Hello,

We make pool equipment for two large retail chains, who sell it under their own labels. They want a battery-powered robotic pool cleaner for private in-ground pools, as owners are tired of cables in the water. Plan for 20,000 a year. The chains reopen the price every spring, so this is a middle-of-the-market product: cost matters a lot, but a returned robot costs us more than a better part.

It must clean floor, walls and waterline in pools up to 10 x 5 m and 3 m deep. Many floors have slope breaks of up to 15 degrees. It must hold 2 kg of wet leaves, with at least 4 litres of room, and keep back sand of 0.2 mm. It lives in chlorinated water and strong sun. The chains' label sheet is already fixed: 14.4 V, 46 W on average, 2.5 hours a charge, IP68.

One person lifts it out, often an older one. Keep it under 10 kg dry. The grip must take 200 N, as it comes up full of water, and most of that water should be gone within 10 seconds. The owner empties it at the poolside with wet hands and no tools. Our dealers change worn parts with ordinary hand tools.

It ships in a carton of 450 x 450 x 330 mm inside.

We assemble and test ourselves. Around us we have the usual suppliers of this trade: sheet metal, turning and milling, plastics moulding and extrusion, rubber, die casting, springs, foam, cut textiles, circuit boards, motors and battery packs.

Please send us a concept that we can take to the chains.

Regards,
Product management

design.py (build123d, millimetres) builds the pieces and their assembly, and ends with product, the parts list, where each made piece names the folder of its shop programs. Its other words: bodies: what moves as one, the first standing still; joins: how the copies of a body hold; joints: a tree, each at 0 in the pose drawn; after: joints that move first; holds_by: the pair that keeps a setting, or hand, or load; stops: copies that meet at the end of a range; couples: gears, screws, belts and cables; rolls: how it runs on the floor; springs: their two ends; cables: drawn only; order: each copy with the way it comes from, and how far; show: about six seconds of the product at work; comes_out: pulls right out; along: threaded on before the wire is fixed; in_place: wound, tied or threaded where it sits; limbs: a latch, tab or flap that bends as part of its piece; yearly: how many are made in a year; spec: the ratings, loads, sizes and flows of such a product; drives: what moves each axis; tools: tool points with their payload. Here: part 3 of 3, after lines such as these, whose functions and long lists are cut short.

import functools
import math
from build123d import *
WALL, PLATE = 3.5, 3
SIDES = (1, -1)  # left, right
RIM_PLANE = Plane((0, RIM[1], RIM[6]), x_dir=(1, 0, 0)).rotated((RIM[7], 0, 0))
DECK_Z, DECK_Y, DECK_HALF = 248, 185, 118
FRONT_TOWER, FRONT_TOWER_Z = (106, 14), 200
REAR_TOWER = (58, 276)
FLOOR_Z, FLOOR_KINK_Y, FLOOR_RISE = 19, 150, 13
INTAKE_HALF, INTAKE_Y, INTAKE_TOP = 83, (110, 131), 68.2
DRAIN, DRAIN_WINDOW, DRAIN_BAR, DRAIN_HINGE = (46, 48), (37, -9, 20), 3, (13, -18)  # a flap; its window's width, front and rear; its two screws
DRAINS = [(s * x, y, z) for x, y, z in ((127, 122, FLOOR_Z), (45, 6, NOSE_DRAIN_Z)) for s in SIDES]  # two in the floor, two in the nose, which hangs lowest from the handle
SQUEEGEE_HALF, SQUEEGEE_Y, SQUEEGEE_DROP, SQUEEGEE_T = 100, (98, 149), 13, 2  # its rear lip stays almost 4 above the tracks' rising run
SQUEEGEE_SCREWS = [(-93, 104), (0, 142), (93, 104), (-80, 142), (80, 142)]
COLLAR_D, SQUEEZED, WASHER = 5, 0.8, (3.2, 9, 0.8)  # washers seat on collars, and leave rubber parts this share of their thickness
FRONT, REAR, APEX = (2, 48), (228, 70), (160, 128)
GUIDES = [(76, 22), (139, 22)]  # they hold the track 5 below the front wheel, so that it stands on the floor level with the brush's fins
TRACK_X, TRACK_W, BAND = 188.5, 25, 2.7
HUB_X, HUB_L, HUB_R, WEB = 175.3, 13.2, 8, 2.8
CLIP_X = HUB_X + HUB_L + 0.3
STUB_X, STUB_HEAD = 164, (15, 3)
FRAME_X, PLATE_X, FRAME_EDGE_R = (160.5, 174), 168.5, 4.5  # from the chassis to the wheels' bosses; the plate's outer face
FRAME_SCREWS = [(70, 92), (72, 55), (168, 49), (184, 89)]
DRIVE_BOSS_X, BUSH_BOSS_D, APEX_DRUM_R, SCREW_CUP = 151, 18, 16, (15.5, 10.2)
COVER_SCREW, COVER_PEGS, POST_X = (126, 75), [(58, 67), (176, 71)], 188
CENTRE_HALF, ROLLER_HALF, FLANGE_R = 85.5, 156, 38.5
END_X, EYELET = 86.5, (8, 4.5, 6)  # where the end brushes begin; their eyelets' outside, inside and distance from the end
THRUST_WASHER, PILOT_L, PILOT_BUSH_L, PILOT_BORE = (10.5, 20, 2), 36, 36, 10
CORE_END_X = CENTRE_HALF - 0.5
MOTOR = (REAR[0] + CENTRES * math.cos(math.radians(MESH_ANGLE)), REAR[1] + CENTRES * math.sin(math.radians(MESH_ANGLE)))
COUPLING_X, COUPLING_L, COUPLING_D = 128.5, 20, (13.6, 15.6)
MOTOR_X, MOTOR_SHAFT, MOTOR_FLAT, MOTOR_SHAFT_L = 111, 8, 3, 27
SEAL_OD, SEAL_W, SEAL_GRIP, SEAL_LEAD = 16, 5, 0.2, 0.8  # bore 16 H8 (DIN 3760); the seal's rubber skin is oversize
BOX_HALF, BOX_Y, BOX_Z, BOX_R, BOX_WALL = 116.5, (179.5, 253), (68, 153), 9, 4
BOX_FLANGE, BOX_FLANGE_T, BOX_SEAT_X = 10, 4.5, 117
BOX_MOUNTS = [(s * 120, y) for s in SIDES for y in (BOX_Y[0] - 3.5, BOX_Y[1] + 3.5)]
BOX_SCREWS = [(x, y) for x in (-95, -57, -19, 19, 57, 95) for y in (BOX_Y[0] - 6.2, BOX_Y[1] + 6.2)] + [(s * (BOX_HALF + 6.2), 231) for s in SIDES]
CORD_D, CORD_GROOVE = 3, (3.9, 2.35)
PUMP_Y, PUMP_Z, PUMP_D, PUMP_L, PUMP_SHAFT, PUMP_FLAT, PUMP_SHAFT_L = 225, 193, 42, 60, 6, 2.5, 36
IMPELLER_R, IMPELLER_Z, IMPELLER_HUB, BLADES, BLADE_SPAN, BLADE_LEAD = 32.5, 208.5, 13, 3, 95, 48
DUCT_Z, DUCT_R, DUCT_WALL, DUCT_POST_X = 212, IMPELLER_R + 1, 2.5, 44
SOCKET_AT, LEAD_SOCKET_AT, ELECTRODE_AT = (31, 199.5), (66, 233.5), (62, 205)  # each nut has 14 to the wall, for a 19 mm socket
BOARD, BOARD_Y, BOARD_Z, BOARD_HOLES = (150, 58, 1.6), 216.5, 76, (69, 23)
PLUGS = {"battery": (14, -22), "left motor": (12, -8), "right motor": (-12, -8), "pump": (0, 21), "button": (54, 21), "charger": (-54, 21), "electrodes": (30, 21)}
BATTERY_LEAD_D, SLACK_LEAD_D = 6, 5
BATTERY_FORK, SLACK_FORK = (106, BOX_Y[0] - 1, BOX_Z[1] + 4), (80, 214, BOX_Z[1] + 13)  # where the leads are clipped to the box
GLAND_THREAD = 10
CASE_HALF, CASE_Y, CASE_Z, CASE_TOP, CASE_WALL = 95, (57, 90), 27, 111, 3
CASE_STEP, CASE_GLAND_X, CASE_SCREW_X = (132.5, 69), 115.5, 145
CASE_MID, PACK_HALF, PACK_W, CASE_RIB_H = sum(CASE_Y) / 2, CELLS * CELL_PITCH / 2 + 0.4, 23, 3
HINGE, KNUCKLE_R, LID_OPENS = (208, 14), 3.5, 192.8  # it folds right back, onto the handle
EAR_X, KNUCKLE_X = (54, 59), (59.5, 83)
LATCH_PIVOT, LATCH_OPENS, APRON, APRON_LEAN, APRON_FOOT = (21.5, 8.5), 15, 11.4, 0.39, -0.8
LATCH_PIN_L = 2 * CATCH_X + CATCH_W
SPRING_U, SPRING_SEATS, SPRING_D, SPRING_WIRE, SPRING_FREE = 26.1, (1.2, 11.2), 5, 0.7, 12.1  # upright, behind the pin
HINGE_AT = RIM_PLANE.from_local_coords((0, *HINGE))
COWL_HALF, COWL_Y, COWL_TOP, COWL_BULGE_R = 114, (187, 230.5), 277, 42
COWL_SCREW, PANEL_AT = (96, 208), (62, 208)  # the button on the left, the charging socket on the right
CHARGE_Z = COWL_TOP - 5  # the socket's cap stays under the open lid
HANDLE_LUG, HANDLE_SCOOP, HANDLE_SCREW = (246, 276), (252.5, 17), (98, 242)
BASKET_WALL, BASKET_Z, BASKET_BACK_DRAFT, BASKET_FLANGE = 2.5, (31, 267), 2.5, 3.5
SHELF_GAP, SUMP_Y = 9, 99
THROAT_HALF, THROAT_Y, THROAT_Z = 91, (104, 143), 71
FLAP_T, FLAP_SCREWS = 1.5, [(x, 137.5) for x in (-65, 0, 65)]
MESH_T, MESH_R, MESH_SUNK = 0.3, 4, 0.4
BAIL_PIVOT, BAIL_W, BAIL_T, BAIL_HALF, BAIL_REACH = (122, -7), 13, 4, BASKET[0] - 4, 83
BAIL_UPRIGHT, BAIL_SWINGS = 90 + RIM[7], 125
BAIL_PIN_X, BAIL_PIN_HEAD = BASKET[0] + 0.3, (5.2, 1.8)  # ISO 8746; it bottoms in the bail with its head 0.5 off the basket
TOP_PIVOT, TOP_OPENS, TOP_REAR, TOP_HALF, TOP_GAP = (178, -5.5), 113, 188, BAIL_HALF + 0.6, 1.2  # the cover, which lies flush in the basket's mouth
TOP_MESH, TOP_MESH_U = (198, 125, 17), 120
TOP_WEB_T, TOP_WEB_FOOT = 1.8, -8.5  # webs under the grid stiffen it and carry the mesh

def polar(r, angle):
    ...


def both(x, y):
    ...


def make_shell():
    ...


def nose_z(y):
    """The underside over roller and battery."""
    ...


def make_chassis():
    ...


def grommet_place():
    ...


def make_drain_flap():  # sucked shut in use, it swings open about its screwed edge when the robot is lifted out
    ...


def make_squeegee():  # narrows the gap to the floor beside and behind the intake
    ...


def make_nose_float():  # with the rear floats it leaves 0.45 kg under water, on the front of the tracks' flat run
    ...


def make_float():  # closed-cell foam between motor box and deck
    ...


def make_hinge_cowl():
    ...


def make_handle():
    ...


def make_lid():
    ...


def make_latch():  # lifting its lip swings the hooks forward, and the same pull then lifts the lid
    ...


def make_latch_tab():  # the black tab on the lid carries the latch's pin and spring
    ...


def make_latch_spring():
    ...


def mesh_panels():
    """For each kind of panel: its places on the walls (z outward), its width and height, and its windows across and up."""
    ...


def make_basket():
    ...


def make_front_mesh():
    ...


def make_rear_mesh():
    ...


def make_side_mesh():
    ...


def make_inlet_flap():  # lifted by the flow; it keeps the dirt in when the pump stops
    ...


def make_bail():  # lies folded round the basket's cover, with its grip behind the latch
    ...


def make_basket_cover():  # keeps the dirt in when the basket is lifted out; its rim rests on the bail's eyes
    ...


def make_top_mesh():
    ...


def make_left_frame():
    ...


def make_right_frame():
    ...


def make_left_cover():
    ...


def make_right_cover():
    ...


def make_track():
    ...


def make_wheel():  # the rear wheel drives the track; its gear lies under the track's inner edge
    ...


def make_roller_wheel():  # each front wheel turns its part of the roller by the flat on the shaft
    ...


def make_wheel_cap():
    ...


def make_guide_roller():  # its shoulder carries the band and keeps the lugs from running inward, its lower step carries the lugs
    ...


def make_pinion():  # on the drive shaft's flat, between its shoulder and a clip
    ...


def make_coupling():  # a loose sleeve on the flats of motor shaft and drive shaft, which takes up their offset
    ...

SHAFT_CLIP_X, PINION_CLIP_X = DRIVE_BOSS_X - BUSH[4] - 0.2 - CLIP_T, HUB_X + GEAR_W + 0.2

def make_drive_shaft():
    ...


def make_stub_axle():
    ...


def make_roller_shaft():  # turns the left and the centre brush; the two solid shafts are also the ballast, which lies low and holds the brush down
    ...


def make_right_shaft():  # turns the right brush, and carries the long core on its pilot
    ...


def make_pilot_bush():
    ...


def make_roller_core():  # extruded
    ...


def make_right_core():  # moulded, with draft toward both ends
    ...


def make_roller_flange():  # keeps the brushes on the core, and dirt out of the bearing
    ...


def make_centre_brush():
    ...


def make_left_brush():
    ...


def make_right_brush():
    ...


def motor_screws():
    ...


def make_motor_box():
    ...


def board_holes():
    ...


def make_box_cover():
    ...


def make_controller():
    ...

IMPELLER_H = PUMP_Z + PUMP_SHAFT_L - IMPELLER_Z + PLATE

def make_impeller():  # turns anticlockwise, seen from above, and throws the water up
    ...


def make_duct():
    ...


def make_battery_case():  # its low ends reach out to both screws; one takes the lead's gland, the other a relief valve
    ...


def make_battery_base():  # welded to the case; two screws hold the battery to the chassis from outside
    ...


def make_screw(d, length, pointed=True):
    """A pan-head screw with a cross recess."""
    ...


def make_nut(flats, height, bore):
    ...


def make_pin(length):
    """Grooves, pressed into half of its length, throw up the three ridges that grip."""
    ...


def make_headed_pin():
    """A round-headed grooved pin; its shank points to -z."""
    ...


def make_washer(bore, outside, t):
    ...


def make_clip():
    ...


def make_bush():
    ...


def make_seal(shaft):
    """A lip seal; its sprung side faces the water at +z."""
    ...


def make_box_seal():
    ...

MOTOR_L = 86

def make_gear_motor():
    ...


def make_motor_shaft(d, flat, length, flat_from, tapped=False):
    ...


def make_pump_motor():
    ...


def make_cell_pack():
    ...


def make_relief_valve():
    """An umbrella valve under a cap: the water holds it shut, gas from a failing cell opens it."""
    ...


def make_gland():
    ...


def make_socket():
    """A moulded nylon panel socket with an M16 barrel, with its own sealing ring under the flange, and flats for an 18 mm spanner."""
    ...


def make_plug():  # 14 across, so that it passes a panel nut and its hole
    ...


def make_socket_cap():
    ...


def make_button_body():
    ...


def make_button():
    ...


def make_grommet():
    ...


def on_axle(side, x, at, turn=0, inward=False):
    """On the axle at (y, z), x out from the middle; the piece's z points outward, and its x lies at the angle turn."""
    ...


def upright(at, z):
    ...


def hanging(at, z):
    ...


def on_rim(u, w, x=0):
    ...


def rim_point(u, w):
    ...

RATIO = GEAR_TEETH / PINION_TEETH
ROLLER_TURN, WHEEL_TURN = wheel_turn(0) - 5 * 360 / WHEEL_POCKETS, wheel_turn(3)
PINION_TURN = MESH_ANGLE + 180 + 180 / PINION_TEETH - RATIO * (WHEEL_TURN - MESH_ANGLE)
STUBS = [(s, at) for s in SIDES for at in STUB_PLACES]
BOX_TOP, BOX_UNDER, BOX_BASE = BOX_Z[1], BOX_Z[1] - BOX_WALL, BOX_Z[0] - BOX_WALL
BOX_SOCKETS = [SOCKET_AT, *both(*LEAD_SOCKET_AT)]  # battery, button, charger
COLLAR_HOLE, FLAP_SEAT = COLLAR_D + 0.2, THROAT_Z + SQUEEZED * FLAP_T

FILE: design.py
# Each collar under the chassis: its place, the face that it stands on, and the washer's seat
FLOOR_COLLARS = [((x + dx, y + dy), z, z - SQUEEZED * FLAP_T) for x, y, z in DRAINS for dx, dy in both(*DRAIN_HINGE)] + [(p, FLOOR_Z, FLOOR_Z - SQUEEZED * SQUEEGEE_T) for p in SQUEEGEE_SCREWS]
GLAND_AT, RELIEF_AT = both(CASE_GLAND_X, CASE_MID)
CHARGE_AT = both(*PANEL_AT)[1]

if __name__ == "__main__":
    track, wheel, roller_wheel, cap, guide = make_track(), make_wheel(), make_roller_wheel(), make_wheel_cap(), make_guide_roller()
    pinion, coupling, drive_shaft, stub, flange = make_pinion(), make_coupling(), make_drive_shaft(), make_stub_axle(), make_roller_flange()
    foam, drain_flap, side_mesh, bush, clip = make_float(), make_drain_flap(), make_side_mesh(), make_bush(), make_clip()
    motor, motor_shaft = make_gear_motor(), make_motor_shaft(MOTOR_SHAFT, MOTOR_FLAT, MOTOR_SHAFT_L, COUPLING_X - MOTOR_X)
    drive_seal, pump_seal, gland_nut, socket, cable_plug, panel_nut = make_seal(MOTOR_SHAFT), make_seal(PUMP_SHAFT), make_nut(18, 5, 12), make_socket(), make_plug(), make_nut(19, 3, 16)
    screw_16, screw_19, screw_13, screw_9 = (make_screw(*size) for size in ((4.2, 16), (4.2, 19), (3.5, 13), (2.9, 9.5)))
    m3, m3_nut, hinge_pin, bail_pin = make_screw(3, 10, pointed=False), make_nut(5.5, 2.4, 3), make_pin(30), make_headed_pin()
    panels, washer = mesh_panels(), make_washer(*WASHER)
    sunk = Location((0, 0, -MESH_SUNK))
    assembly = Compound(children=[
        Location() * make_chassis(),  # Chassis-1
        Location() * make_shell(),  # Shell-1
        Location() * make_hinge_cowl(),  # Hinge cowl-1
        Location() * make_handle(),  # Handle-1
        *[Location((0, 0, (BOX_TOP + DECK_Z - WALL) / 2), (0, 90 - 90 * s, 0)) * foam for s in SIDES],  # Float
        Location() * make_nose_float(),  # Nose float-1
        *[upright((x, y), z - FLAP_T) * drain_flap for x, y, z in DRAINS],  # Drain flap
        upright((0, 0), FLOOR_Z) * make_squeegee(),  # Squeegee-1
        on_rim(0, 0) * make_lid(),  # Lid-1
        on_rim(0, 0) * make_latch_tab(),  # Latch tab-1
        on_rim(0, 0) * make_latch(),  # Latch-1
        on_rim(SPRING_U, SPRING_SEATS[0]) * make_latch_spring(),  # Latch spring-1
        on_axle(1, LATCH_PIN_L / 2, rim_point(*LATCH_PIVOT)[1:], inward=True) * make_pin(LATCH_PIN_L),  # Latch pin-1
        *[on_axle(s, KNUCKLE_X[1], (HINGE_AT.Y, HINGE_AT.Z), inward=True) * hinge_pin for s in SIDES],  # Hinge pin
        Location() * make_basket(),  # Basket-1
        panels["front"][0][0] * sunk * make_front_mesh(),  # Front mesh-1
        panels["rear"][0][0] * sunk * make_rear_mesh(),  # Rear mesh-1
        *[place * sunk * side_mesh for place in panels["side"][0]],  # Side mesh
        upright((0, 0), THROAT_Z) * make_inlet_flap(),  # Inlet flap-1
        on_rim(*BAIL_PIVOT) * make_bail(),  # Bail-1
        *[on_axle(s, BAIL_PIN_X, rim_point(*BAIL_PIVOT)[1:]) * bail_pin for s in SIDES],  # Bail pin
        on_rim(0, 0) * make_basket_cover(),  # Basket cover-1
        on_rim(TOP_MESH_U, TOP_WEB_FOOT - MESH_T) * make_top_mesh(),  # Top mesh-1
        *[on_axle(s, BAIL_PIN_X, rim_point(*TOP_PIVOT)[1:]) * bail_pin for s in SIDES],  # Cover pin
        Plane.YZ.location * make_left_frame(),  # Left frame-1
        Plane.YZ.location * make_right_frame(),  # Right frame-1
        Plane.YZ.location * make_left_cover(),  # Left cover-1
        Plane.YZ.location * make_right_cover(),  # Right cover-1
        *[Plane.YZ.offset(s * TRACK_X).location * track for s in SIDES],  # Track
        *[on_axle(s, HUB_X, FRONT, ROLLER_TURN) * roller_wheel for s in SIDES],  # Roller wheel
        *[on_axle(s, HUB_X, REAR, WHEEL_TURN) * wheel for s in SIDES],  # Wheel
        *[on_axle(s, HUB_X, at) * cap for at in (FRONT, REAR) for s in SIDES],  # Wheel cap
        *[on_axle(s, HUB_X, at) * guide for s in SIDES for at in (*GUIDES, APEX)],  # Guide roller
        *[on_axle(s, STUB_X, at) * stub for s, at in STUBS],  # Stub axle
        *[on_axle(s, CLIP_X, at, 90) * clip for s, at in STUBS],  # Axle clip
        *[on_axle(s, FRAME_X[1], at) * bush for s in SIDES for at in (FRONT, MOTOR)],  # Outer bush
        *[on_axle(s, x, at, inward=True) * bush for s in SIDES for x, at in ((FRAME_X[0] + 0.5, FRONT), (DRIVE_BOSS_X, MOTOR))],  # Inner bush
        *[on_axle(s, 0, MOTOR, PINION_TURN) * drive_shaft for s in SIDES],  # Drive shaft
        *[on_axle(s, HUB_X, MOTOR, PINION_TURN) * pinion for s in SIDES],  # Pinion
        *[on_axle(s, PINION_CLIP_X, MOTOR, 90) * clip for s in SIDES],  # Pinion clip
        *[on_axle(s, SHAFT_CLIP_X, MOTOR, 90) * clip for s in SIDES],  # Shaft clip
        *[on_axle(s, COUPLING_X, MOTOR, PINION_TURN) * coupling for s in SIDES],  # Coupling
        on_axle(1, 0, FRONT, ROLLER_TURN) * make_roller_shaft(),  # Roller shaft-1
        on_axle(1, 0, FRONT, ROLLER_TURN) * make_roller_core(),  # Roller core-1
        on_axle(1, -CORE_END_X, FRONT, ROLLER_TURN) * make_pilot_bush(),  # Pilot bush-1
        on_axle(-1, CORE_END_X, FRONT) * make_washer(*THRUST_WASHER),  # Thrust washer-1
        on_axle(-1, 0, FRONT, ROLLER_TURN) * make_right_shaft(),  # Right shaft-1
        on_axle(-1, 0, FRONT, ROLLER_TURN) * make_right_core(),  # Right core-1
        on_axle(1, 0, FRONT, ROLLER_TURN) * make_centre_brush(),  # Centre brush-1
        on_axle(1, END_X, FRONT, ROLLER_TURN) * make_left_brush(),  # Left brush-1
        on_axle(1, -END_X, FRONT, ROLLER_TURN) * make_right_brush(),  # Right brush-1
        *[on_axle(s, ROLLER_HALF, FRONT, ROLLER_TURN) * flange for s in SIDES],  # Roller flange
        *[on_axle(s, CLIP_X, FRONT, 90) * clip for s in SIDES],  # Roller clip
        Location() * make_motor_box(),  # Motor box-1
        Location() * make_box_cover(),  # Box cover-1
        upright((0, 0), BOX_Z[0] + CORD_GROOVE[1] / 2) * make_box_seal(),  # Box seal-1
        upright((0, BOARD_Y), BOARD_Z) * make_controller(),  # Controller-1
        *[on_axle(s, MOTOR_X, MOTOR, 90 + 90 * s) * motor for s in SIDES],  # Gear motor
        *[on_axle(s, MOTOR_X, MOTOR, PINION_TURN) * motor_shaft for s in SIDES],  # Gear motor shaft
        *[on_axle(s, BOX_SEAT_X + k * SEAL_W, MOTOR) * drive_seal for s in SIDES for k in (0, 1)],  # Drive seal
        upright((0, PUMP_Y), PUMP_Z) * make_pump_motor(),  # Pump motor-1
        upright((0, PUMP_Y), PUMP_Z) * make_motor_shaft(PUMP_SHAFT, PUMP_FLAT, PUMP_SHAFT_L, IMPELLER_Z - PUMP_Z, tapped=True),  # Pump shaft-1
        *[upright((0, PUMP_Y), PUMP_Z + BOX_WALL + k * SEAL_W) * pump_seal for k in (0, 1)],  # Pump seal
        upright((0, PUMP_Y), IMPELLER_Z) * make_impeller(),  # Impeller-1
        upright((0, PUMP_Y), DUCT_Z) * make_duct(),  # Duct-1
        Location() * make_battery_case(),  # Battery case-1
        Location() * make_battery_base(),  # Battery base-1
        upright((0, CASE_MID), CASE_Z) * make_cell_pack(),  # Cell pack-1
        grommet_place() * make_grommet(),  # Grommet-1
        upright(GLAND_AT, CASE_STEP[1]) * make_gland(),  # Gland-1
        upright(RELIEF_AT, CASE_STEP[1]) * make_relief_valve(),  # Relief valve-1
        *[hanging(p, CASE_STEP[1] - CASE_WALL) * gland_nut for p in (GLAND_AT, RELIEF_AT)],  # Gland nut
        upright(SOCKET_AT, BOX_TOP) * socket,  # Battery socket-1
        upright(SOCKET_AT, BOX_TOP) * cable_plug,  # Battery plug-1
        upright(BOX_SOCKETS[1], BOX_TOP) * socket,  # Button socket-1
        upright(BOX_SOCKETS[1], BOX_TOP) * cable_plug,  # Button plug-1
        upright(BOX_SOCKETS[2], BOX_TOP) * socket,  # Charge lead socket-1
        upright(BOX_SOCKETS[2], BOX_TOP) * cable_plug,  # Charge lead plug-1
        upright(CHARGE_AT, CHARGE_Z) * socket,  # Charging socket-1
        upright(CHARGE_AT, CHARGE_Z) * make_socket_cap(),  # Socket cap-1
        upright(PANEL_AT, COWL_TOP) * make_button_body(),  # Button body-1
        upright(PANEL_AT, COWL_TOP) * make_button(),  # Button-1
        *[hanging(p, z) * panel_nut for p, z in (*[(p, BOX_UNDER) for p in BOX_SOCKETS], (CHARGE_AT, CHARGE_Z - WALL))],  # Panel nut
        hanging(PANEL_AT, COWL_TOP - WALL) * make_nut(18, 3, 16),  # Button nut-1
        *[upright(p, BOX_TOP) * m3 for p in both(*ELECTRODE_AT)],  # Water electrode
        *[hanging(p, BOX_UNDER) * m3_nut for p in both(*ELECTRODE_AT)],  # Electrode nut
        *[on_axle(s, BOX_SEAT_X, (MOTOR[0] + y, MOTOR[1] + z)) * m3 for s in SIDES for y, z in motor_screws()],  # Motor screw
        *[upright((x, PUMP_Y + y), PUMP_Z + BOX_WALL) * m3 for x, y in motor_screws()],  # Pump screw
        upright((0, PUMP_Y), IMPELLER_Z + IMPELLER_H) * m3,  # Impeller screw-1
        *[hanging(p, BOX_BASE) * screw_13 for p in BOX_SCREWS],  # Box screw
        *[upright((x, BOARD_Y + y), BOARD_Z + BOARD[2]) * screw_9 for x, y in board_holes()],  # Board screw
        *[upright(p, DUCT_Z + PLATE) * screw_13 for p in both(DUCT_POST_X, PUMP_Y)],  # Duct screw
        *[upright(p, BOX_Z[0] + BOX_FLANGE_T) * screw_19 for p in BOX_MOUNTS],  # Mount screw
        *[on_axle(s, FRAME_X[1], p) * screw_16 for s in SIDES for p in FRAME_SCREWS],  # Frame screw
        *[on_axle(s, POST_X + 2, COVER_SCREW) * screw_13 for s in SIDES],  # Cover screw
        *[hanging(p, CASE_Z - PLATE) * screw_16 for p in both(CASE_SCREW_X, CASE_MID)],  # Battery screw
        *[hanging(p, z) * washer for p, _, z in FLOOR_COLLARS],  # Floor washer
        *[hanging(p, z - WASHER[2]) * screw_9 for p, _, z in FLOOR_COLLARS],  # Floor screw
        *[upright(p, FLAP_SEAT) * washer for p in FLAP_SCREWS],  # Flap washer
        *[upright(p, FLAP_SEAT + WASHER[2]) * screw_9 for p in FLAP_SCREWS],  # Flap screw
        *[upright(p, FRONT_TOWER_Z + WALL) * screw_16 for p in both(*FRONT_TOWER)],  # Shell screw
        *[upright(p, DECK_Z + WALL) * screw_16 for p in both(*COWL_SCREW) + both(*HANDLE_SCREW)],  # Deck screw
        *[upright(p, DECK_Z + WALL) * screw_19 for p in both(*REAR_TOWER)],  # Handle screw
    ])


# The product

X, Y, Z = [1, 0, 0], [0, 1, 0], [0, 0, 1]
BLACK, BLUE, WHITE, GREY = "#1d1d1f plastic", "#1e8fe6 plastic", "#e9e9e9 plastic", "#8a8a8c plastic"
A4 = {"material": "stainless steel 316", "finish": "stainless steel"}
GEAR_MOTOR = "gear motor 37 mm, centred stainless shaft with flat, 12 V, 10 W, 150 rpm, 0.6 N m at 1 A, Hall encoder"
PUMP_MOTOR = "brushless motor 42 x 60, 14.4 V (12 to 18 V), 35 W, 3000 rpm, 0.11 N m, built-in driver"
BUTTON = "panel push button 16 mm, momentary, IP68, lit 12 V, with 300 mm moulded lead"
HANDS = (("left", 1, 1), ("right", -1, 2))


def copies(name, *numbers):
    return [f"{name}-{n}" for n in numbers]


def first(name, count):
    return copies(name, *range(1, count + 1))


def made(name, material, finish, **more):
    return {name: {"folder": name.lower().replace(" ", "_"), "material": material, "finish": finish, **more}}


def bought(what, *names, **more):
    return {name: {"bought": what, **more} for name in names}


def thread(male, d, pitch, z0, z1, at=(0, 0)):
    return {"male": male, "d": d, "pitch": pitch, "from": [*at, z0], "to": [*at, z1]}


def put(names, way=None, travel=40):
    step = {"put": [names] if isinstance(names, str) else names}
    return {**step, "from": list(way), "travel": travel} if way else step


def minus(way):
    return [-v for v in way]


def spins(name, side, x, at, on="frame"):
    return {"name": name, "type": "hinge", "on": on, "moves": name, "at": [side * x, *at], "axis": X}


def lead(d, *points, finish="black rubber"):
    return {"d": d, "finish": finish, "through": [["frame", list(at), list(way)] for at, way in points]}


def clipped(names, side):
    return {"put": names, "path": [[0, 0, 14], [side * 25, 0, 0]]}


def of_side(name, n, count):
    """The copies on the left (n = 1) or on the right (n = 2), where each side has count of them."""
    return first(name, n * count)[-count:]


def frame_group(hand, side, n):
    out = [side, 0, 0]
    return {"group": f"{hand} frame", "steps": [
        put(f"{hand.title()} frame-1"), put(of_side("Outer bush", n, 2), out, 20), put(of_side("Inner bush", n, 2), minus(out), 30), put(of_side("Stub axle", n, 4), minus(out), 50),
        put(f"Drive shaft-{n}", out, 70), clipped([f"Shaft clip-{n}"], -side), put(f"Pinion-{n}", out), clipped([f"Pinion clip-{n}"], side)]}


def frame_on(hand, side, n):
    return [put(f"@{hand} frame", [side, 0, 0], 60), put(of_side("Frame screw", n, 4), [side, 0, 0])]


def track_set(hand, side, n):
    out = [side, 0, 0]
    return [put([f"Roller wheel-{n}", f"Wheel-{n}", *of_side("Guide roller", n, 3)], out), clipped([f"Roller clip-{n}", *of_side("Axle clip", n, 4)], side),
            {"put": [f"Track-{n}"], "in_place": "wound"},  # the endless track is stretched over its wheels from the side
            put(f"{hand.title()} cover-1", out), put(f"Cover screw-{n}", out), put(copies("Wheel cap", n, n + 2), out)]


def plug(name, dx=0):
    x, y = PLUGS[name]
    return (x + dx, BOARD_Y + y, BOARD_Z + BOARD[2] + 6), DOWN


def slack_lead(side, end):
    """From its plug on the motor box to the cowl. The loop lets the shell be held 150 above the chassis while the plug is done up;
    with the shell on, it is pressed into its fork through the basket's mouth."""
    x, y = LEAD_SOCKET_AT
    loop = [((x, y, BOX_TOP + 34), Z), ((x + 4, y + 20, 209), (0.2, 1, 0)), ((x + 10, y + 40, 188), (0.2, 0, -1)), ((x + 14, y + 16, SLACK_FORK[2]), minus(Y)), (SLACK_FORK, minus(Y)),
            ((x + 10, y - 41, 188), (-0.2, 0, 1)), ((*PANEL_AT, DECK_Z - 8), Z), ((*PANEL_AT, end), Z)]
    return lead(SLACK_LEAD_D, *[((side * p[0], *p[1:]), (side * way[0], *way[1:])) for p, way in loop])


DOWN = minus(Z)
TETHER = [(10.4, 90, 0.8), (12, 180, 1.5), (12, 270, 2.5), (12, 360, 3.5), (9.4, 450, 4.7)]  # radius, angle and height, from the socket's flange to the cap
SOCKET = {"material": "PA6", "finish": BLACK, "grams": 7, "threads": [thread(True, 16, 1.5, 0, -15), thread(False, 12, 1, 4, -5)]}
PLUG = {"material": "TPU", "finish": BLACK, "grams": 9, "threads": [thread(True, 12, 1, 4, -4.5)]}
ALONG_RIM, OFF_RIM = RIM_PLANE.y_dir, RIM_PLANE.z_dir

product = {
    "name": "Cordless tracked pool cleaner",
    "yearly": 20000,
    "pieces": {
        **made("Chassis", "ASA", BLACK), **made("Shell", "ASA", BLACK), **made("Hinge cowl", "ASA", BLACK), **made("Handle", "ASA", BLUE),
        **made("Lid", "PC", "clear"), **made("Latch tab", "PC", BLACK), **made("Latch", "ASA", BLUE), **made("Latch spring", "stainless steel 316", "stainless steel"),
        **made("Float", "foam", "white foam"), **made("Nose float", "foam", "white foam"),
        **made("Drain flap", "silicone", "black rubber"), **made("Inlet flap", "silicone", "white rubber"), **made("Squeegee", "TPE", "black rubber"),
        **made("Basket", "PP", "#66666a plastic"), **made("Basket cover", "PP", "#66666a plastic"), **made("Bail", "PP-GF30", BLUE), **made("Top mesh", "fabric", "#4a4a4d fabric"),
        **made("Front mesh", "fabric", "#4a4a4d fabric"), **made("Rear mesh", "fabric", "#4a4a4d fabric"), **made("Side mesh", "fabric", "#4a4a4d fabric"),
        **made("Left frame", "ASA", BLACK), **made("Right frame", "ASA", BLACK), **made("Left cover", "ASA", BLACK), **made("Right cover", "ASA", BLACK),
        **made("Track", "TPU", "black rubber"), **made("Wheel", "acetal (POM)", BLACK), **made("Roller wheel", "acetal (POM)", BLACK), **made("Wheel cap", "PP", WHITE),
        **made("Guide roller", "acetal (POM)", BLACK), **made("Pinion", "acetal (POM)", BLACK), **made("Coupling", "acetal (POM)", WHITE), **made("Pilot bush", "acetal (POM)", WHITE),
        **made("Stub axle", **A4), **made("Drive shaft", **A4), **made("Roller shaft", **A4), **made("Right shaft", **A4),
        **made("Roller core", "PVC", BLACK), **made("Right core", "PVC", BLACK), **made("Roller flange", "ASA", BLACK),
        **made("Centre brush", "TPE", "black rubber"), **made("Left brush", "TPE", WHITE), **made("Right brush", "TPE", WHITE),
        **made("Motor box", "PC-ABS", GREY), **made("Box cover", "PC-ABS", GREY), **made("Controller", "FR4", "green plastic"),
        **made("Impeller", "PP-GF30", BLUE), **made("Duct", "ASA", BLACK), **made("Battery case", "PC-ABS V0", BLACK), **made("Battery base", "PC-ABS V0", BLACK),
        **bought(GEAR_MOTOR, "Gear motor", material="steel", finish="zinc steel", grams=330, threads=[thread(False, 3, 0.5, 0, -5, p) for p in motor_screws()]),
        **bought(GEAR_MOTOR, "Gear motor shaft", **A4, grams=15),
        **bought(PUMP_MOTOR, "Pump motor", material="steel", finish="black paint", grams=450, threads=[thread(False, 3, 0.5, 0, -7, p) for p in motor_screws()]),
        **bought(PUMP_MOTOR, "Pump shaft", **A4, grams=10, threads=[thread(False, 3, 0.5, PUMP_SHAFT_L, PUMP_SHAFT_L - 9)]),
        **bought("lithium-ion pack 4S2P 21700, 14.4 V, 10 Ah, in cell holders, with protection board and thermistor", "Cell pack", finish="blue plastic", material="steel", grams=600),
        **bought("rotary shaft seal 8 x 16 x 5, FKM, stainless spring", "Drive seal", material="rubber FKM", finish="black rubber", grams=2),
        **bought("rotary shaft seal 6 x 16 x 5, FKM, stainless spring", "Pump seal", material="rubber FKM", finish="black rubber", grams=2),
        **bought("O-ring 190 x 3, EPDM", "Box seal", material="rubber EPDM", finish="black rubber", grams=5),

        **bought("flanged plain bush 10 x 12 x 7, flange 18, plastic", "Outer bush", "Inner bush", material="acetal (POM)", finish=GREY, grams=0.6),
        **bought("split rubber grommet for an 18 mm hole, 6 mm cable, 3.5 mm panel", "Grommet", material="rubber EPDM", finish="black rubber", grams=2),
        **bought("submersible M12 nylon gland with O-ring and long thread, 10 m", "Gland", material="PA6", finish=BLACK, grams=4, threads=[thread(True, 12, 1.5, 0, -GLAND_THREAD)]),
        **bought("pressure relief valve M12 x 1.5 for battery cases, nylon, with O-ring, opens at 0.3 bar, IP68", "Relief valve", material="PA6", finish=BLACK, grams=3, threads=[thread(True, 12, 1.5, 0, -GLAND_THREAD)]),
        **bought("gland locknut M12 x 1.5, nylon", "Gland nut", material="PA6", finish=BLACK, grams=1, threads=[thread(False, 12, 1.5, 0, 5)]),
        **bought("waterproof nylon panel connector, 12 mm coupling, 4 pins, 36 V, 12 A, IP68, with potted lead", "Battery socket", "Charging socket", **SOCKET),
        **bought("waterproof nylon panel connector, 12 mm coupling, 5 pins, 36 V, 2 A, IP68, with potted lead", "Button socket", **SOCKET),
        **bought("waterproof nylon panel connector, 12 mm coupling, 2 pins, 36 V, 5 A, IP68, with potted lead", "Charge lead socket", **SOCKET),
        **bought("waterproof moulded cable plug, 12 mm nylon coupling, 4 pins, 36 V, 12 A, IP68", "Battery plug", **PLUG),
        **bought("waterproof moulded cable plug, 12 mm nylon coupling, 5 pins, 36 V, 2 A, IP68", "Button plug", **PLUG),
        **bought("waterproof moulded cable plug, 12 mm nylon coupling, 2 pins, 36 V, 5 A, IP68", "Charge lead plug", **PLUG),
        **bought("sealing cap for a 12 mm waterproof socket, with tether", "Socket cap", material="PA6", finish=BLACK, grams=1.5, threads=[thread(True, 12, 1, 4, -3)]),
        **bought(BUTTON, "Button body", **A4, grams=16, threads=[thread(True, 16, 1, 0, -15)]),
        **bought(BUTTON, "Button", **A4, grams=2),
        **bought("panel nut M16 x 1", "Button nut", **A4, grams=2.5, threads=[thread(False, 16, 1, 0, 3)]),
        **bought("panel nut M16 x 1.5, nylon", "Panel nut", material="PA6", finish=BLACK, grams=0.5, threads=[thread(False, 16, 1.5, 0, 3)]),
        **bought("sealing screw M3 x 10, pan head with O-ring and locking patch, A4", "Motor screw", "Pump screw", "Water electrode", **A4, grams=1, threads=[thread(True, 3, 0.5, 0, -10)]),
        **bought("ISO7045 M3x10", "Impeller screw", **A4), **bought("ISO4032 M3", "Electrode nut", **A4),
        **bought("large washer ISO 7093 M3, 3.2 x 9 x 0.8", "Floor washer", "Flap washer", **A4),
        **bought("grooved pin ISO 8745, 3 x 30", "Hinge pin", **A4), **bought("grooved pin ISO 8745, 3 x 40", "Latch pin", **A4), **bought("round-head grooved pin ISO 8746, 3 x 12", "Bail pin", "Cover pin", **A4),
        **bought("DIN6799 8", "Axle clip", "Shaft clip", "Pinion clip", "Roller clip", **A4), **bought("ISO7089 M10", "Thrust washer", **A4),
        **bought("TAPPING 4.2x19", "Mount screw", "Handle screw", **A4),
        **bought("TAPPING 4.2x16", "Frame screw", "Battery screw", "Shell screw", "Deck screw", **A4),
        **bought("TAPPING 3.5x13", "Box screw", "Duct screw", "Cover screw", **A4),
        **bought("TAPPING 2.9x9.5", "Board screw", "Floor screw", "Flap screw", **A4),
    },
    "bodies": {
        "frame": ["Chassis-1"],
        **{f"{hand} drive": [f"Wheel-{n}", f"Wheel cap-{n + 2}"] for hand, _, n in HANDS},
        **{f"{hand} motor": [f"{name}-{n}" for name in ("Gear motor shaft", "Coupling", "Drive shaft", "Shaft clip", "Pinion", "Pinion clip")] for hand, _, n in HANDS},
        "left roller": ["Roller shaft-1", "Roller core-1", "Pilot bush-1", "Centre brush-1", "Left brush-1", "Roller flange-1", "Roller clip-1", "Roller wheel-1", "Wheel cap-1"],
        "right roller": ["Right shaft-1", "Right core-1", "Thrust washer-1", "Right brush-1", "Roller flange-2", "Roller clip-2", "Roller wheel-2", "Wheel cap-2"],
        **{f"{hand} guide {k + 1}": [roller] for hand, _, n in HANDS for k, roller in enumerate(of_side("Guide roller", n, 3))},
        "impeller": ["Pump shaft-1", "Impeller-1", "Impeller screw-1"],
        "lid": ["Lid-1", "Latch tab-1"],
        "latch": ["Latch-1", "Latch pin-1"],
        "basket": ["Basket-1", "Front mesh-1", "Rear mesh-1", *first("Side mesh", 2), "Inlet flap-1", *first("Flap washer", 3), *first("Flap screw", 3)],
        "bail": ["Bail-1", *first("Bail pin", 2)],
        "basket cover": ["Basket cover-1", "Top mesh-1", *first("Cover pin", 2)],
        "button": ["Button-1"],
    },
    "joins": [
        *[[part, f"{hand.title()} frame-1", "press"] for hand, _, n in HANDS for part in (*of_side("Outer bush", n, 2), *of_side("Inner bush", n, 2), *of_side("Stub axle", n, 4))],
        *[[seal, "Motor box-1", "press"] for seal in (*first("Drive seal", 4), *first("Pump seal", 2))],
        *[[f"Wheel cap-{k + 1}", wheel, "snap"] for k, wheel in enumerate([*first("Roller wheel", 2), *first("Wheel", 2)])],
        *[[pin, holder, "press"] for name, holder in (("Hinge pin", "Hinge cowl-1"), ("Bail pin", "Bail-1"), ("Cover pin", "Basket cover-1")) for pin in first(name, 2)], ["Latch pin-1", "Latch-1", "press"],
        *[[mesh, "Basket-1", "weld"] for mesh in ("Front mesh-1", "Rear mesh-1", *first("Side mesh", 2))],
        *[[brush, core, "press"] for brush, core in (("Centre brush-1", "Roller core-1"), ("Left brush-1", "Roller core-1"), ("Right brush-1", "Right core-1"))],
        ["Top mesh-1", "Basket cover-1", "weld"], ["Latch tab-1", "Lid-1", "weld"], ["Battery base-1", "Battery case-1", "weld"],
    ],
    "joints": [
        *[spins(f"{hand} drive", s, HUB_X, REAR) for hand, s, _ in HANDS],
        *[spins(f"{hand} motor", s, MOTOR_X, MOTOR) for hand, s, _ in HANDS],
        *[spins(f"{hand} roller", s, HUB_X, FRONT) for hand, s, _ in HANDS],
        *[spins(f"{hand} guide {k + 1}", s, HUB_X, at) for hand, s, _ in HANDS for k, at in enumerate((*GUIDES, APEX))],
        {"name": "impeller", "type": "hinge", "on": "frame", "moves": "impeller", "at": [0, PUMP_Y, IMPELLER_Z], "axis": Z},
        {"name": "lid", "type": "hinge", "on": "frame", "moves": "lid", "at": list(HINGE_AT), "axis": minus(X), "range": [0, LID_OPENS], "after": {"latch": LATCH_OPENS}, "holds_by": "hand"},
        {"name": "latch", "type": "hinge", "on": "lid", "moves": "latch", "at": rim_point(*LATCH_PIVOT), "axis": minus(X), "range": [0, LATCH_OPENS]},
        {"name": "basket", "type": "slide", "on": "frame", "moves": "basket", "at": [0, SUMP_Y, BASKET_Z[1]], "axis": Z, "range": [0, 260], "comes_out": True, "holds_by": "hand", "after": {"latch": LATCH_OPENS, "lid": LID_OPENS}},
        {"name": "bail", "type": "hinge", "on": "basket", "moves": "bail", "at": rim_point(*BAIL_PIVOT), "axis": minus(X), "range": [0, BAIL_SWINGS], "holds_by": "hand", "after": {"latch": LATCH_OPENS, "lid": LID_OPENS}},
        {"name": "basket cover", "type": "hinge", "on": "basket", "moves": "basket cover", "at": rim_point(*TOP_PIVOT), "axis": minus(X), "range": [0, TOP_OPENS], "holds_by": "hand", "after": {"latch": LATCH_OPENS, "lid": LID_OPENS}},
        {"name": "button", "type": "slide", "on": "frame", "moves": "button", "at": [*PANEL_AT, COWL_TOP], "axis": DOWN, "range": [0, 2.5]},
    ],
    "stops": [{"joint": "lid", "at": LID_OPENS, "between": ["Lid-1", "Handle-1"]}, *[{"joint": "latch", "at": at, "between": ["Latch-1", "Latch tab-1"]} for at in (0, LATCH_OPENS)],
              {"joint": "bail", "at": BAIL_SWINGS, "between": ["Bail-1", "Basket cover-1"]}, {"joint": "basket cover", "at": TOP_OPENS, "between": ["Basket cover-1", "Basket-1"]}],
    "springs": [{"copy": "Latch spring-1", "from": ["lid", rim_point(SPRING_U, SPRING_SEATS[0])], "to": ["latch", rim_point(SPRING_U, SPRING_SEATS[1])]}],
    "limbs": [{"name": "inlet flap", "of": "Inlet flap-1", "box": [[-THROAT_HALF, THROAT_Y[0], -1], [THROAT_HALF, FLAP_SCREWS[0][1] - 5, 3]], "at": [0, FLAP_SCREWS[0][1] - 5, THROAT_Z + FLAP_T / 2], "axis": minus(X), "range": [0, 60]}],
    "couples": [
        *[{"follows": f"{hand} motor", "drive": f"{hand} drive", "ratio": -RATIO, "between": [f"Pinion-{n}", f"Wheel-{n}"]} for hand, _, n in HANDS],
        *[{"follows": f"{hand} {joint}", "drive": f"{hand} drive", "between": [wheel, f"Wheel-{n}"], "belt": f"Track-{n}"} for hand, _, n in HANDS
          for joint, wheel in zip(("roller", "guide 1", "guide 2", "guide 3"), (f"Roller wheel-{n}", *of_side("Guide roller", n, 3)))],
    ],
    "drives": [
        *[{"joint": f"{hand} drive", "by": [f"Gear motor-{n}", f"Gear motor shaft-{n}"], "rated": 1.88, "peak": 2.5, "speed": round(150 * 6 / RATIO)} for hand, _, n in HANDS],
        {"joint": "impeller", "by": ["Pump motor-1", "Pump shaft-1"], "rated": 0.11, "peak": 0.14, "speed": 3000 * 6},
    ],
    "rolls": {"along": minus(Y), "wheels": [["left roller", "Centre brush-1", "Left brush-1"]], "driven_by": "left roller"},
    "tools": [{"on": "Basket-1", "at": [0, SUMP_Y, 155], "payload_kg": 2}],  # a full load of wet leaves
    # Rails: 14.4 V (16.8 V full) from the cell pack, 8 A at most, through the battery lead and fuse F1; 3.3 V from U1, 50 mA.
    # Gear motors: H-bridges U5 and U6, held to 12 V by pulse width and to 1.4 A, on J2 and J3 with their Hall encoders.
    # Pump: its built-in driver takes 3 A from J4, switched by Q1, with speed and tacho lines. Charger: 16.8 V, 2.5 A through J6, F2 and D2.
    # The button and its lamp are on J5; it starts the cycle and stops all drives. Two electrodes on J7, pulsed through a capacitor, stop them out of the water. U4 is the gyro. No brakes.
    # Battery, button and charging socket each plug into the sealed box from outside, and each plug has its own number of pins.
    "cables": [
        lead(BATTERY_LEAD_D, ((PACK_HALF, CASE_MID, CASE_Z + 11), X), ((*GLAND_AT, CASE_STEP[1] - GLAND_THREAD), Z), ((*GLAND_AT, CASE_STEP[1] + 21), Z), ((CASE_GLAND_X + 2, CASE_MID - 0.3, nose_z(CASE_MID) + 2), (0, -0.1, 1)), ((127, 95, 150), (0.4, 1, 0.6)), ((135, 150, 159), Y),
             (BATTERY_FORK, minus(X)), ((77, 179, 181), (-0.5, 0, 1)), ((49, 189, 207), (-1, 0.6, 0)), ((*SOCKET_AT, BOX_TOP + 34), DOWN), ((*SOCKET_AT, BOX_TOP + 3.5), DOWN)),
        lead(4, ((*SOCKET_AT, BOX_TOP - 19), DOWN), ((17, 194, 108), (-0.2, 0, -1)), plug("battery"), finish="red rubber"),
        *[lead(3, ((s * (MOTOR_X - MOTOR_L + 1), MOTOR[0], MOTOR[1] - 11.5), (-s, 0, 0)), plug(f"{hand} motor")) for hand, s, _ in HANDS],
        lead(4, ((0, PUMP_Y + 11, PUMP_Z - PUMP_L - 5), DOWN), plug("pump")),
        *[lead(4, ((*at, BOX_TOP - 19), DOWN), plug(name)) for name, at in zip(("button", "charger"), BOX_SOCKETS[1:])],
        slack_lead(1, COWL_TOP - 26), slack_lead(-1, CHARGE_Z - 19),
        lead(1.2, *[(Vector(*CHARGE_AT, CHARGE_Z + up) + polar(r, a), (*polar(1, a + 90), 0)) for r, a, up in TETHER]),  # the cap's tether lies coiled in the well
        *[lead(1.5, ((s * ELECTRODE_AT[0], ELECTRODE_AT[1], BOX_TOP - 10), DOWN), ((s * 52, 218, 132), (-s * 0.5, 1, -0.3)), ((s * 38, 232, 110), (-s * 0.4, 0.2, -1)), *way, plug("electrodes", s), finish="blue rubber")
          for s, way in ((1, []), (-1, [((0, 228, 98), X)]))],
    ],
    "order": [
        {"group": "cover", "steps": [put("Box cover-1"), put("Controller-1", Z), put(first("Board screw", 4), Z)]},
        {"group": "motor unit", "steps": [
            put("Motor box-1"), put(["Battery socket-1", "Button socket-1", "Charge lead socket-1", *first("Water electrode", 2)], Z, 90), put([*first("Panel nut", 3), *first("Electrode nut", 2)], DOWN, 100),
            put(["Pump motor-1", "Pump shaft-1"], DOWN, 180), put(first("Pump screw", 4), Z), put("Pump seal-1", Z), put("Pump seal-2", Z),
            *[step for _, s, n in HANDS for step in (
                {"put": [f"Gear motor-{n}", f"Gear motor shaft-{n}"], "path": [[-s * (MOTOR_SHAFT_L + 1), 0, 0], [0, 0, -80]]},
                put(of_side("Motor screw", n, 4), [s, 0, 0]), *[put(part, [s, 0, 0]) for part in (*of_side("Drive seal", n, 2), f"Coupling-{n}")])],
            put("Box seal-1", DOWN), put("@cover", DOWN), put(first("Box screw", len(BOX_SCREWS)), DOWN),
            put("Impeller-1", Z), put("Impeller screw-1", Z), put("Duct-1", Z), put(first("Duct screw", 2), Z, 60)]},
        {"group": "right brush", "steps": [put("Right core-1"), put("Right brush-1", minus(X), 90), put("Right shaft-1", minus(X), 160), put("Roller flange-2", minus(X), 50), put("Thrust washer-1", X, 50)]},
        {"group": "brush roller", "steps": [
            put("Roller core-1"), put("Centre brush-1", X, 260), put("Left brush-1", X, 90), put("Roller shaft-1", X, 260), put("Roller flange-1", X, 50),
            put("Pilot bush-1", minus(X), 50), put("@right brush", minus(X), 50)]},
        {"group": "battery", "steps": [put("Battery case-1"), put(["Gland-1", "Relief valve-1"], Z, 70), put(first("Gland nut", 2), DOWN, 50), put("Cell pack-1", DOWN, 90), put("Battery base-1", DOWN)]},
        *[frame_group(*hand) for hand in HANDS],
        {"group": "cowl", "steps": [put("Hinge cowl-1"), put(["Button body-1", "Button-1"], Z), put("Charging socket-1", Z), put(["Panel nut-4", "Button nut-1"], DOWN), put("Socket cap-1", Z)]},
        {"group": "hood", "steps": [put("Shell-1"), put("@cowl", Z), put(first("Deck screw", 2), Z, 60)]},  # the two plugs hang through the deck
        {"group": "filter top", "steps": [put("Basket cover-1"), put("Top mesh-1", minus(OFF_RIM))]},
        {"group": "filter", "steps": [
            put("Basket-1"), put("Front mesh-1", minus(Y)), put("Rear mesh-1", Y), put("Side mesh-1", X), put("Side mesh-2", minus(X)),
            put("Inlet flap-1", Z, 220), put(first("Flap washer", 3), Z, 220), put(first("Flap screw", 3), Z, 220), put("Bail-1", Z, 70), put("Bail pin-1", X), put("Bail pin-2", minus(X)),
            put("@filter top", Z, 70), put("Cover pin-1", X), put("Cover pin-2", minus(X))]},
        {"group": "catch", "steps": [put("Latch tab-1"), *[{"put": [part], "path": [list(OFF_RIM * 2), list(ALONG_RIM * -30)]} for part in ("Latch spring-1", "Latch-1")], put("Latch pin-1", X, 90)]},
        {"group": "top", "steps": [put("Lid-1"), put("@catch", minus(ALONG_RIM), 50)]},
        put("Chassis-1"), put([*first("Drain flap", len(DRAINS)), "Squeegee-1"], DOWN, 110), *[put(first(name, len(FLOOR_COLLARS)), DOWN, 110) for name in ("Floor washer", "Floor screw")],
        put("@motor unit", Z, 200), put(first("Mount screw", 4), Z, 190),
        *frame_on(*HANDS[1]), put("@brush roller", X, 400), *frame_on(*HANDS[0]),
        *[step for hand in HANDS for step in track_set(*hand)],
        put("@battery", DOWN, 100), put(first("Battery screw", 2), DOWN), {"put": ["Grommet-1"], "in_place": "opened"}, put("Battery plug-1", Z, 110),
        put([*first("Float", 2), "Nose float-1"], Z, 110),
        put(["Button plug-1", "Charge lead plug-1"], Z, 100), put("@hood", Z, 150), put(first("Shell screw", 2), Z, 80),  # the plugs are done up while the hood is held above
        put("Handle-1", Z, 50), put([*copies("Deck screw", 3, 4), *first("Handle screw", 2)], Z, 60),
        put("@filter", Z, 280), {"put": ["@top"], "path": [list(ALONG_RIM * -1.9), [0, 0, 60]]}, put("Hinge pin-1", X, 70), put("Hinge pin-2", minus(X), 70),
    ],
    "show": [
        {"move": {"button": 2.5}, "seconds": 0.3}, {"move": {"button": 0}, "seconds": 0.2},
        {"move": {"left drive": 450, "right drive": 450, "impeller": 2880, "inlet flap": 50}, "seconds": 2, "steady": True},
        {"move": {"left drive": 675, "right drive": 225, "impeller": 4320}, "seconds": 1, "steady": True},
        {"move": {"inlet flap": 0, "latch": LATCH_OPENS}, "seconds": 0.4}, {"move": {"lid": LID_OPENS}, "seconds": 1},
        {"move": {"bail": BAIL_UPRIGHT}, "seconds": 0.5}, {"move": {"basket": 200}, "seconds": 1.2},
        {"move": {"bail": 0}, "seconds": 0.4}, {"move": {"basket cover": TOP_OPENS}, "seconds": 0.6},
    ],
    "spec": {
        "grams": 9000,
        "volts": 14.4, "watts": 46, "run_hours": 2.5, "ip": 68,
        "loads": [{"on": "Handle-1", "newtons": 200, "way": Z}],  # lifted out full of water
        "flows": [{"of": "water", "bar": 0.05, "in": [0, sum(INTAKE_Y) / 2, FLOOR_Z + 5], "out": [DUCT_R - 10, PUMP_Y, DECK_Z], "open": {"inlet flap": 60}}],
    },
}
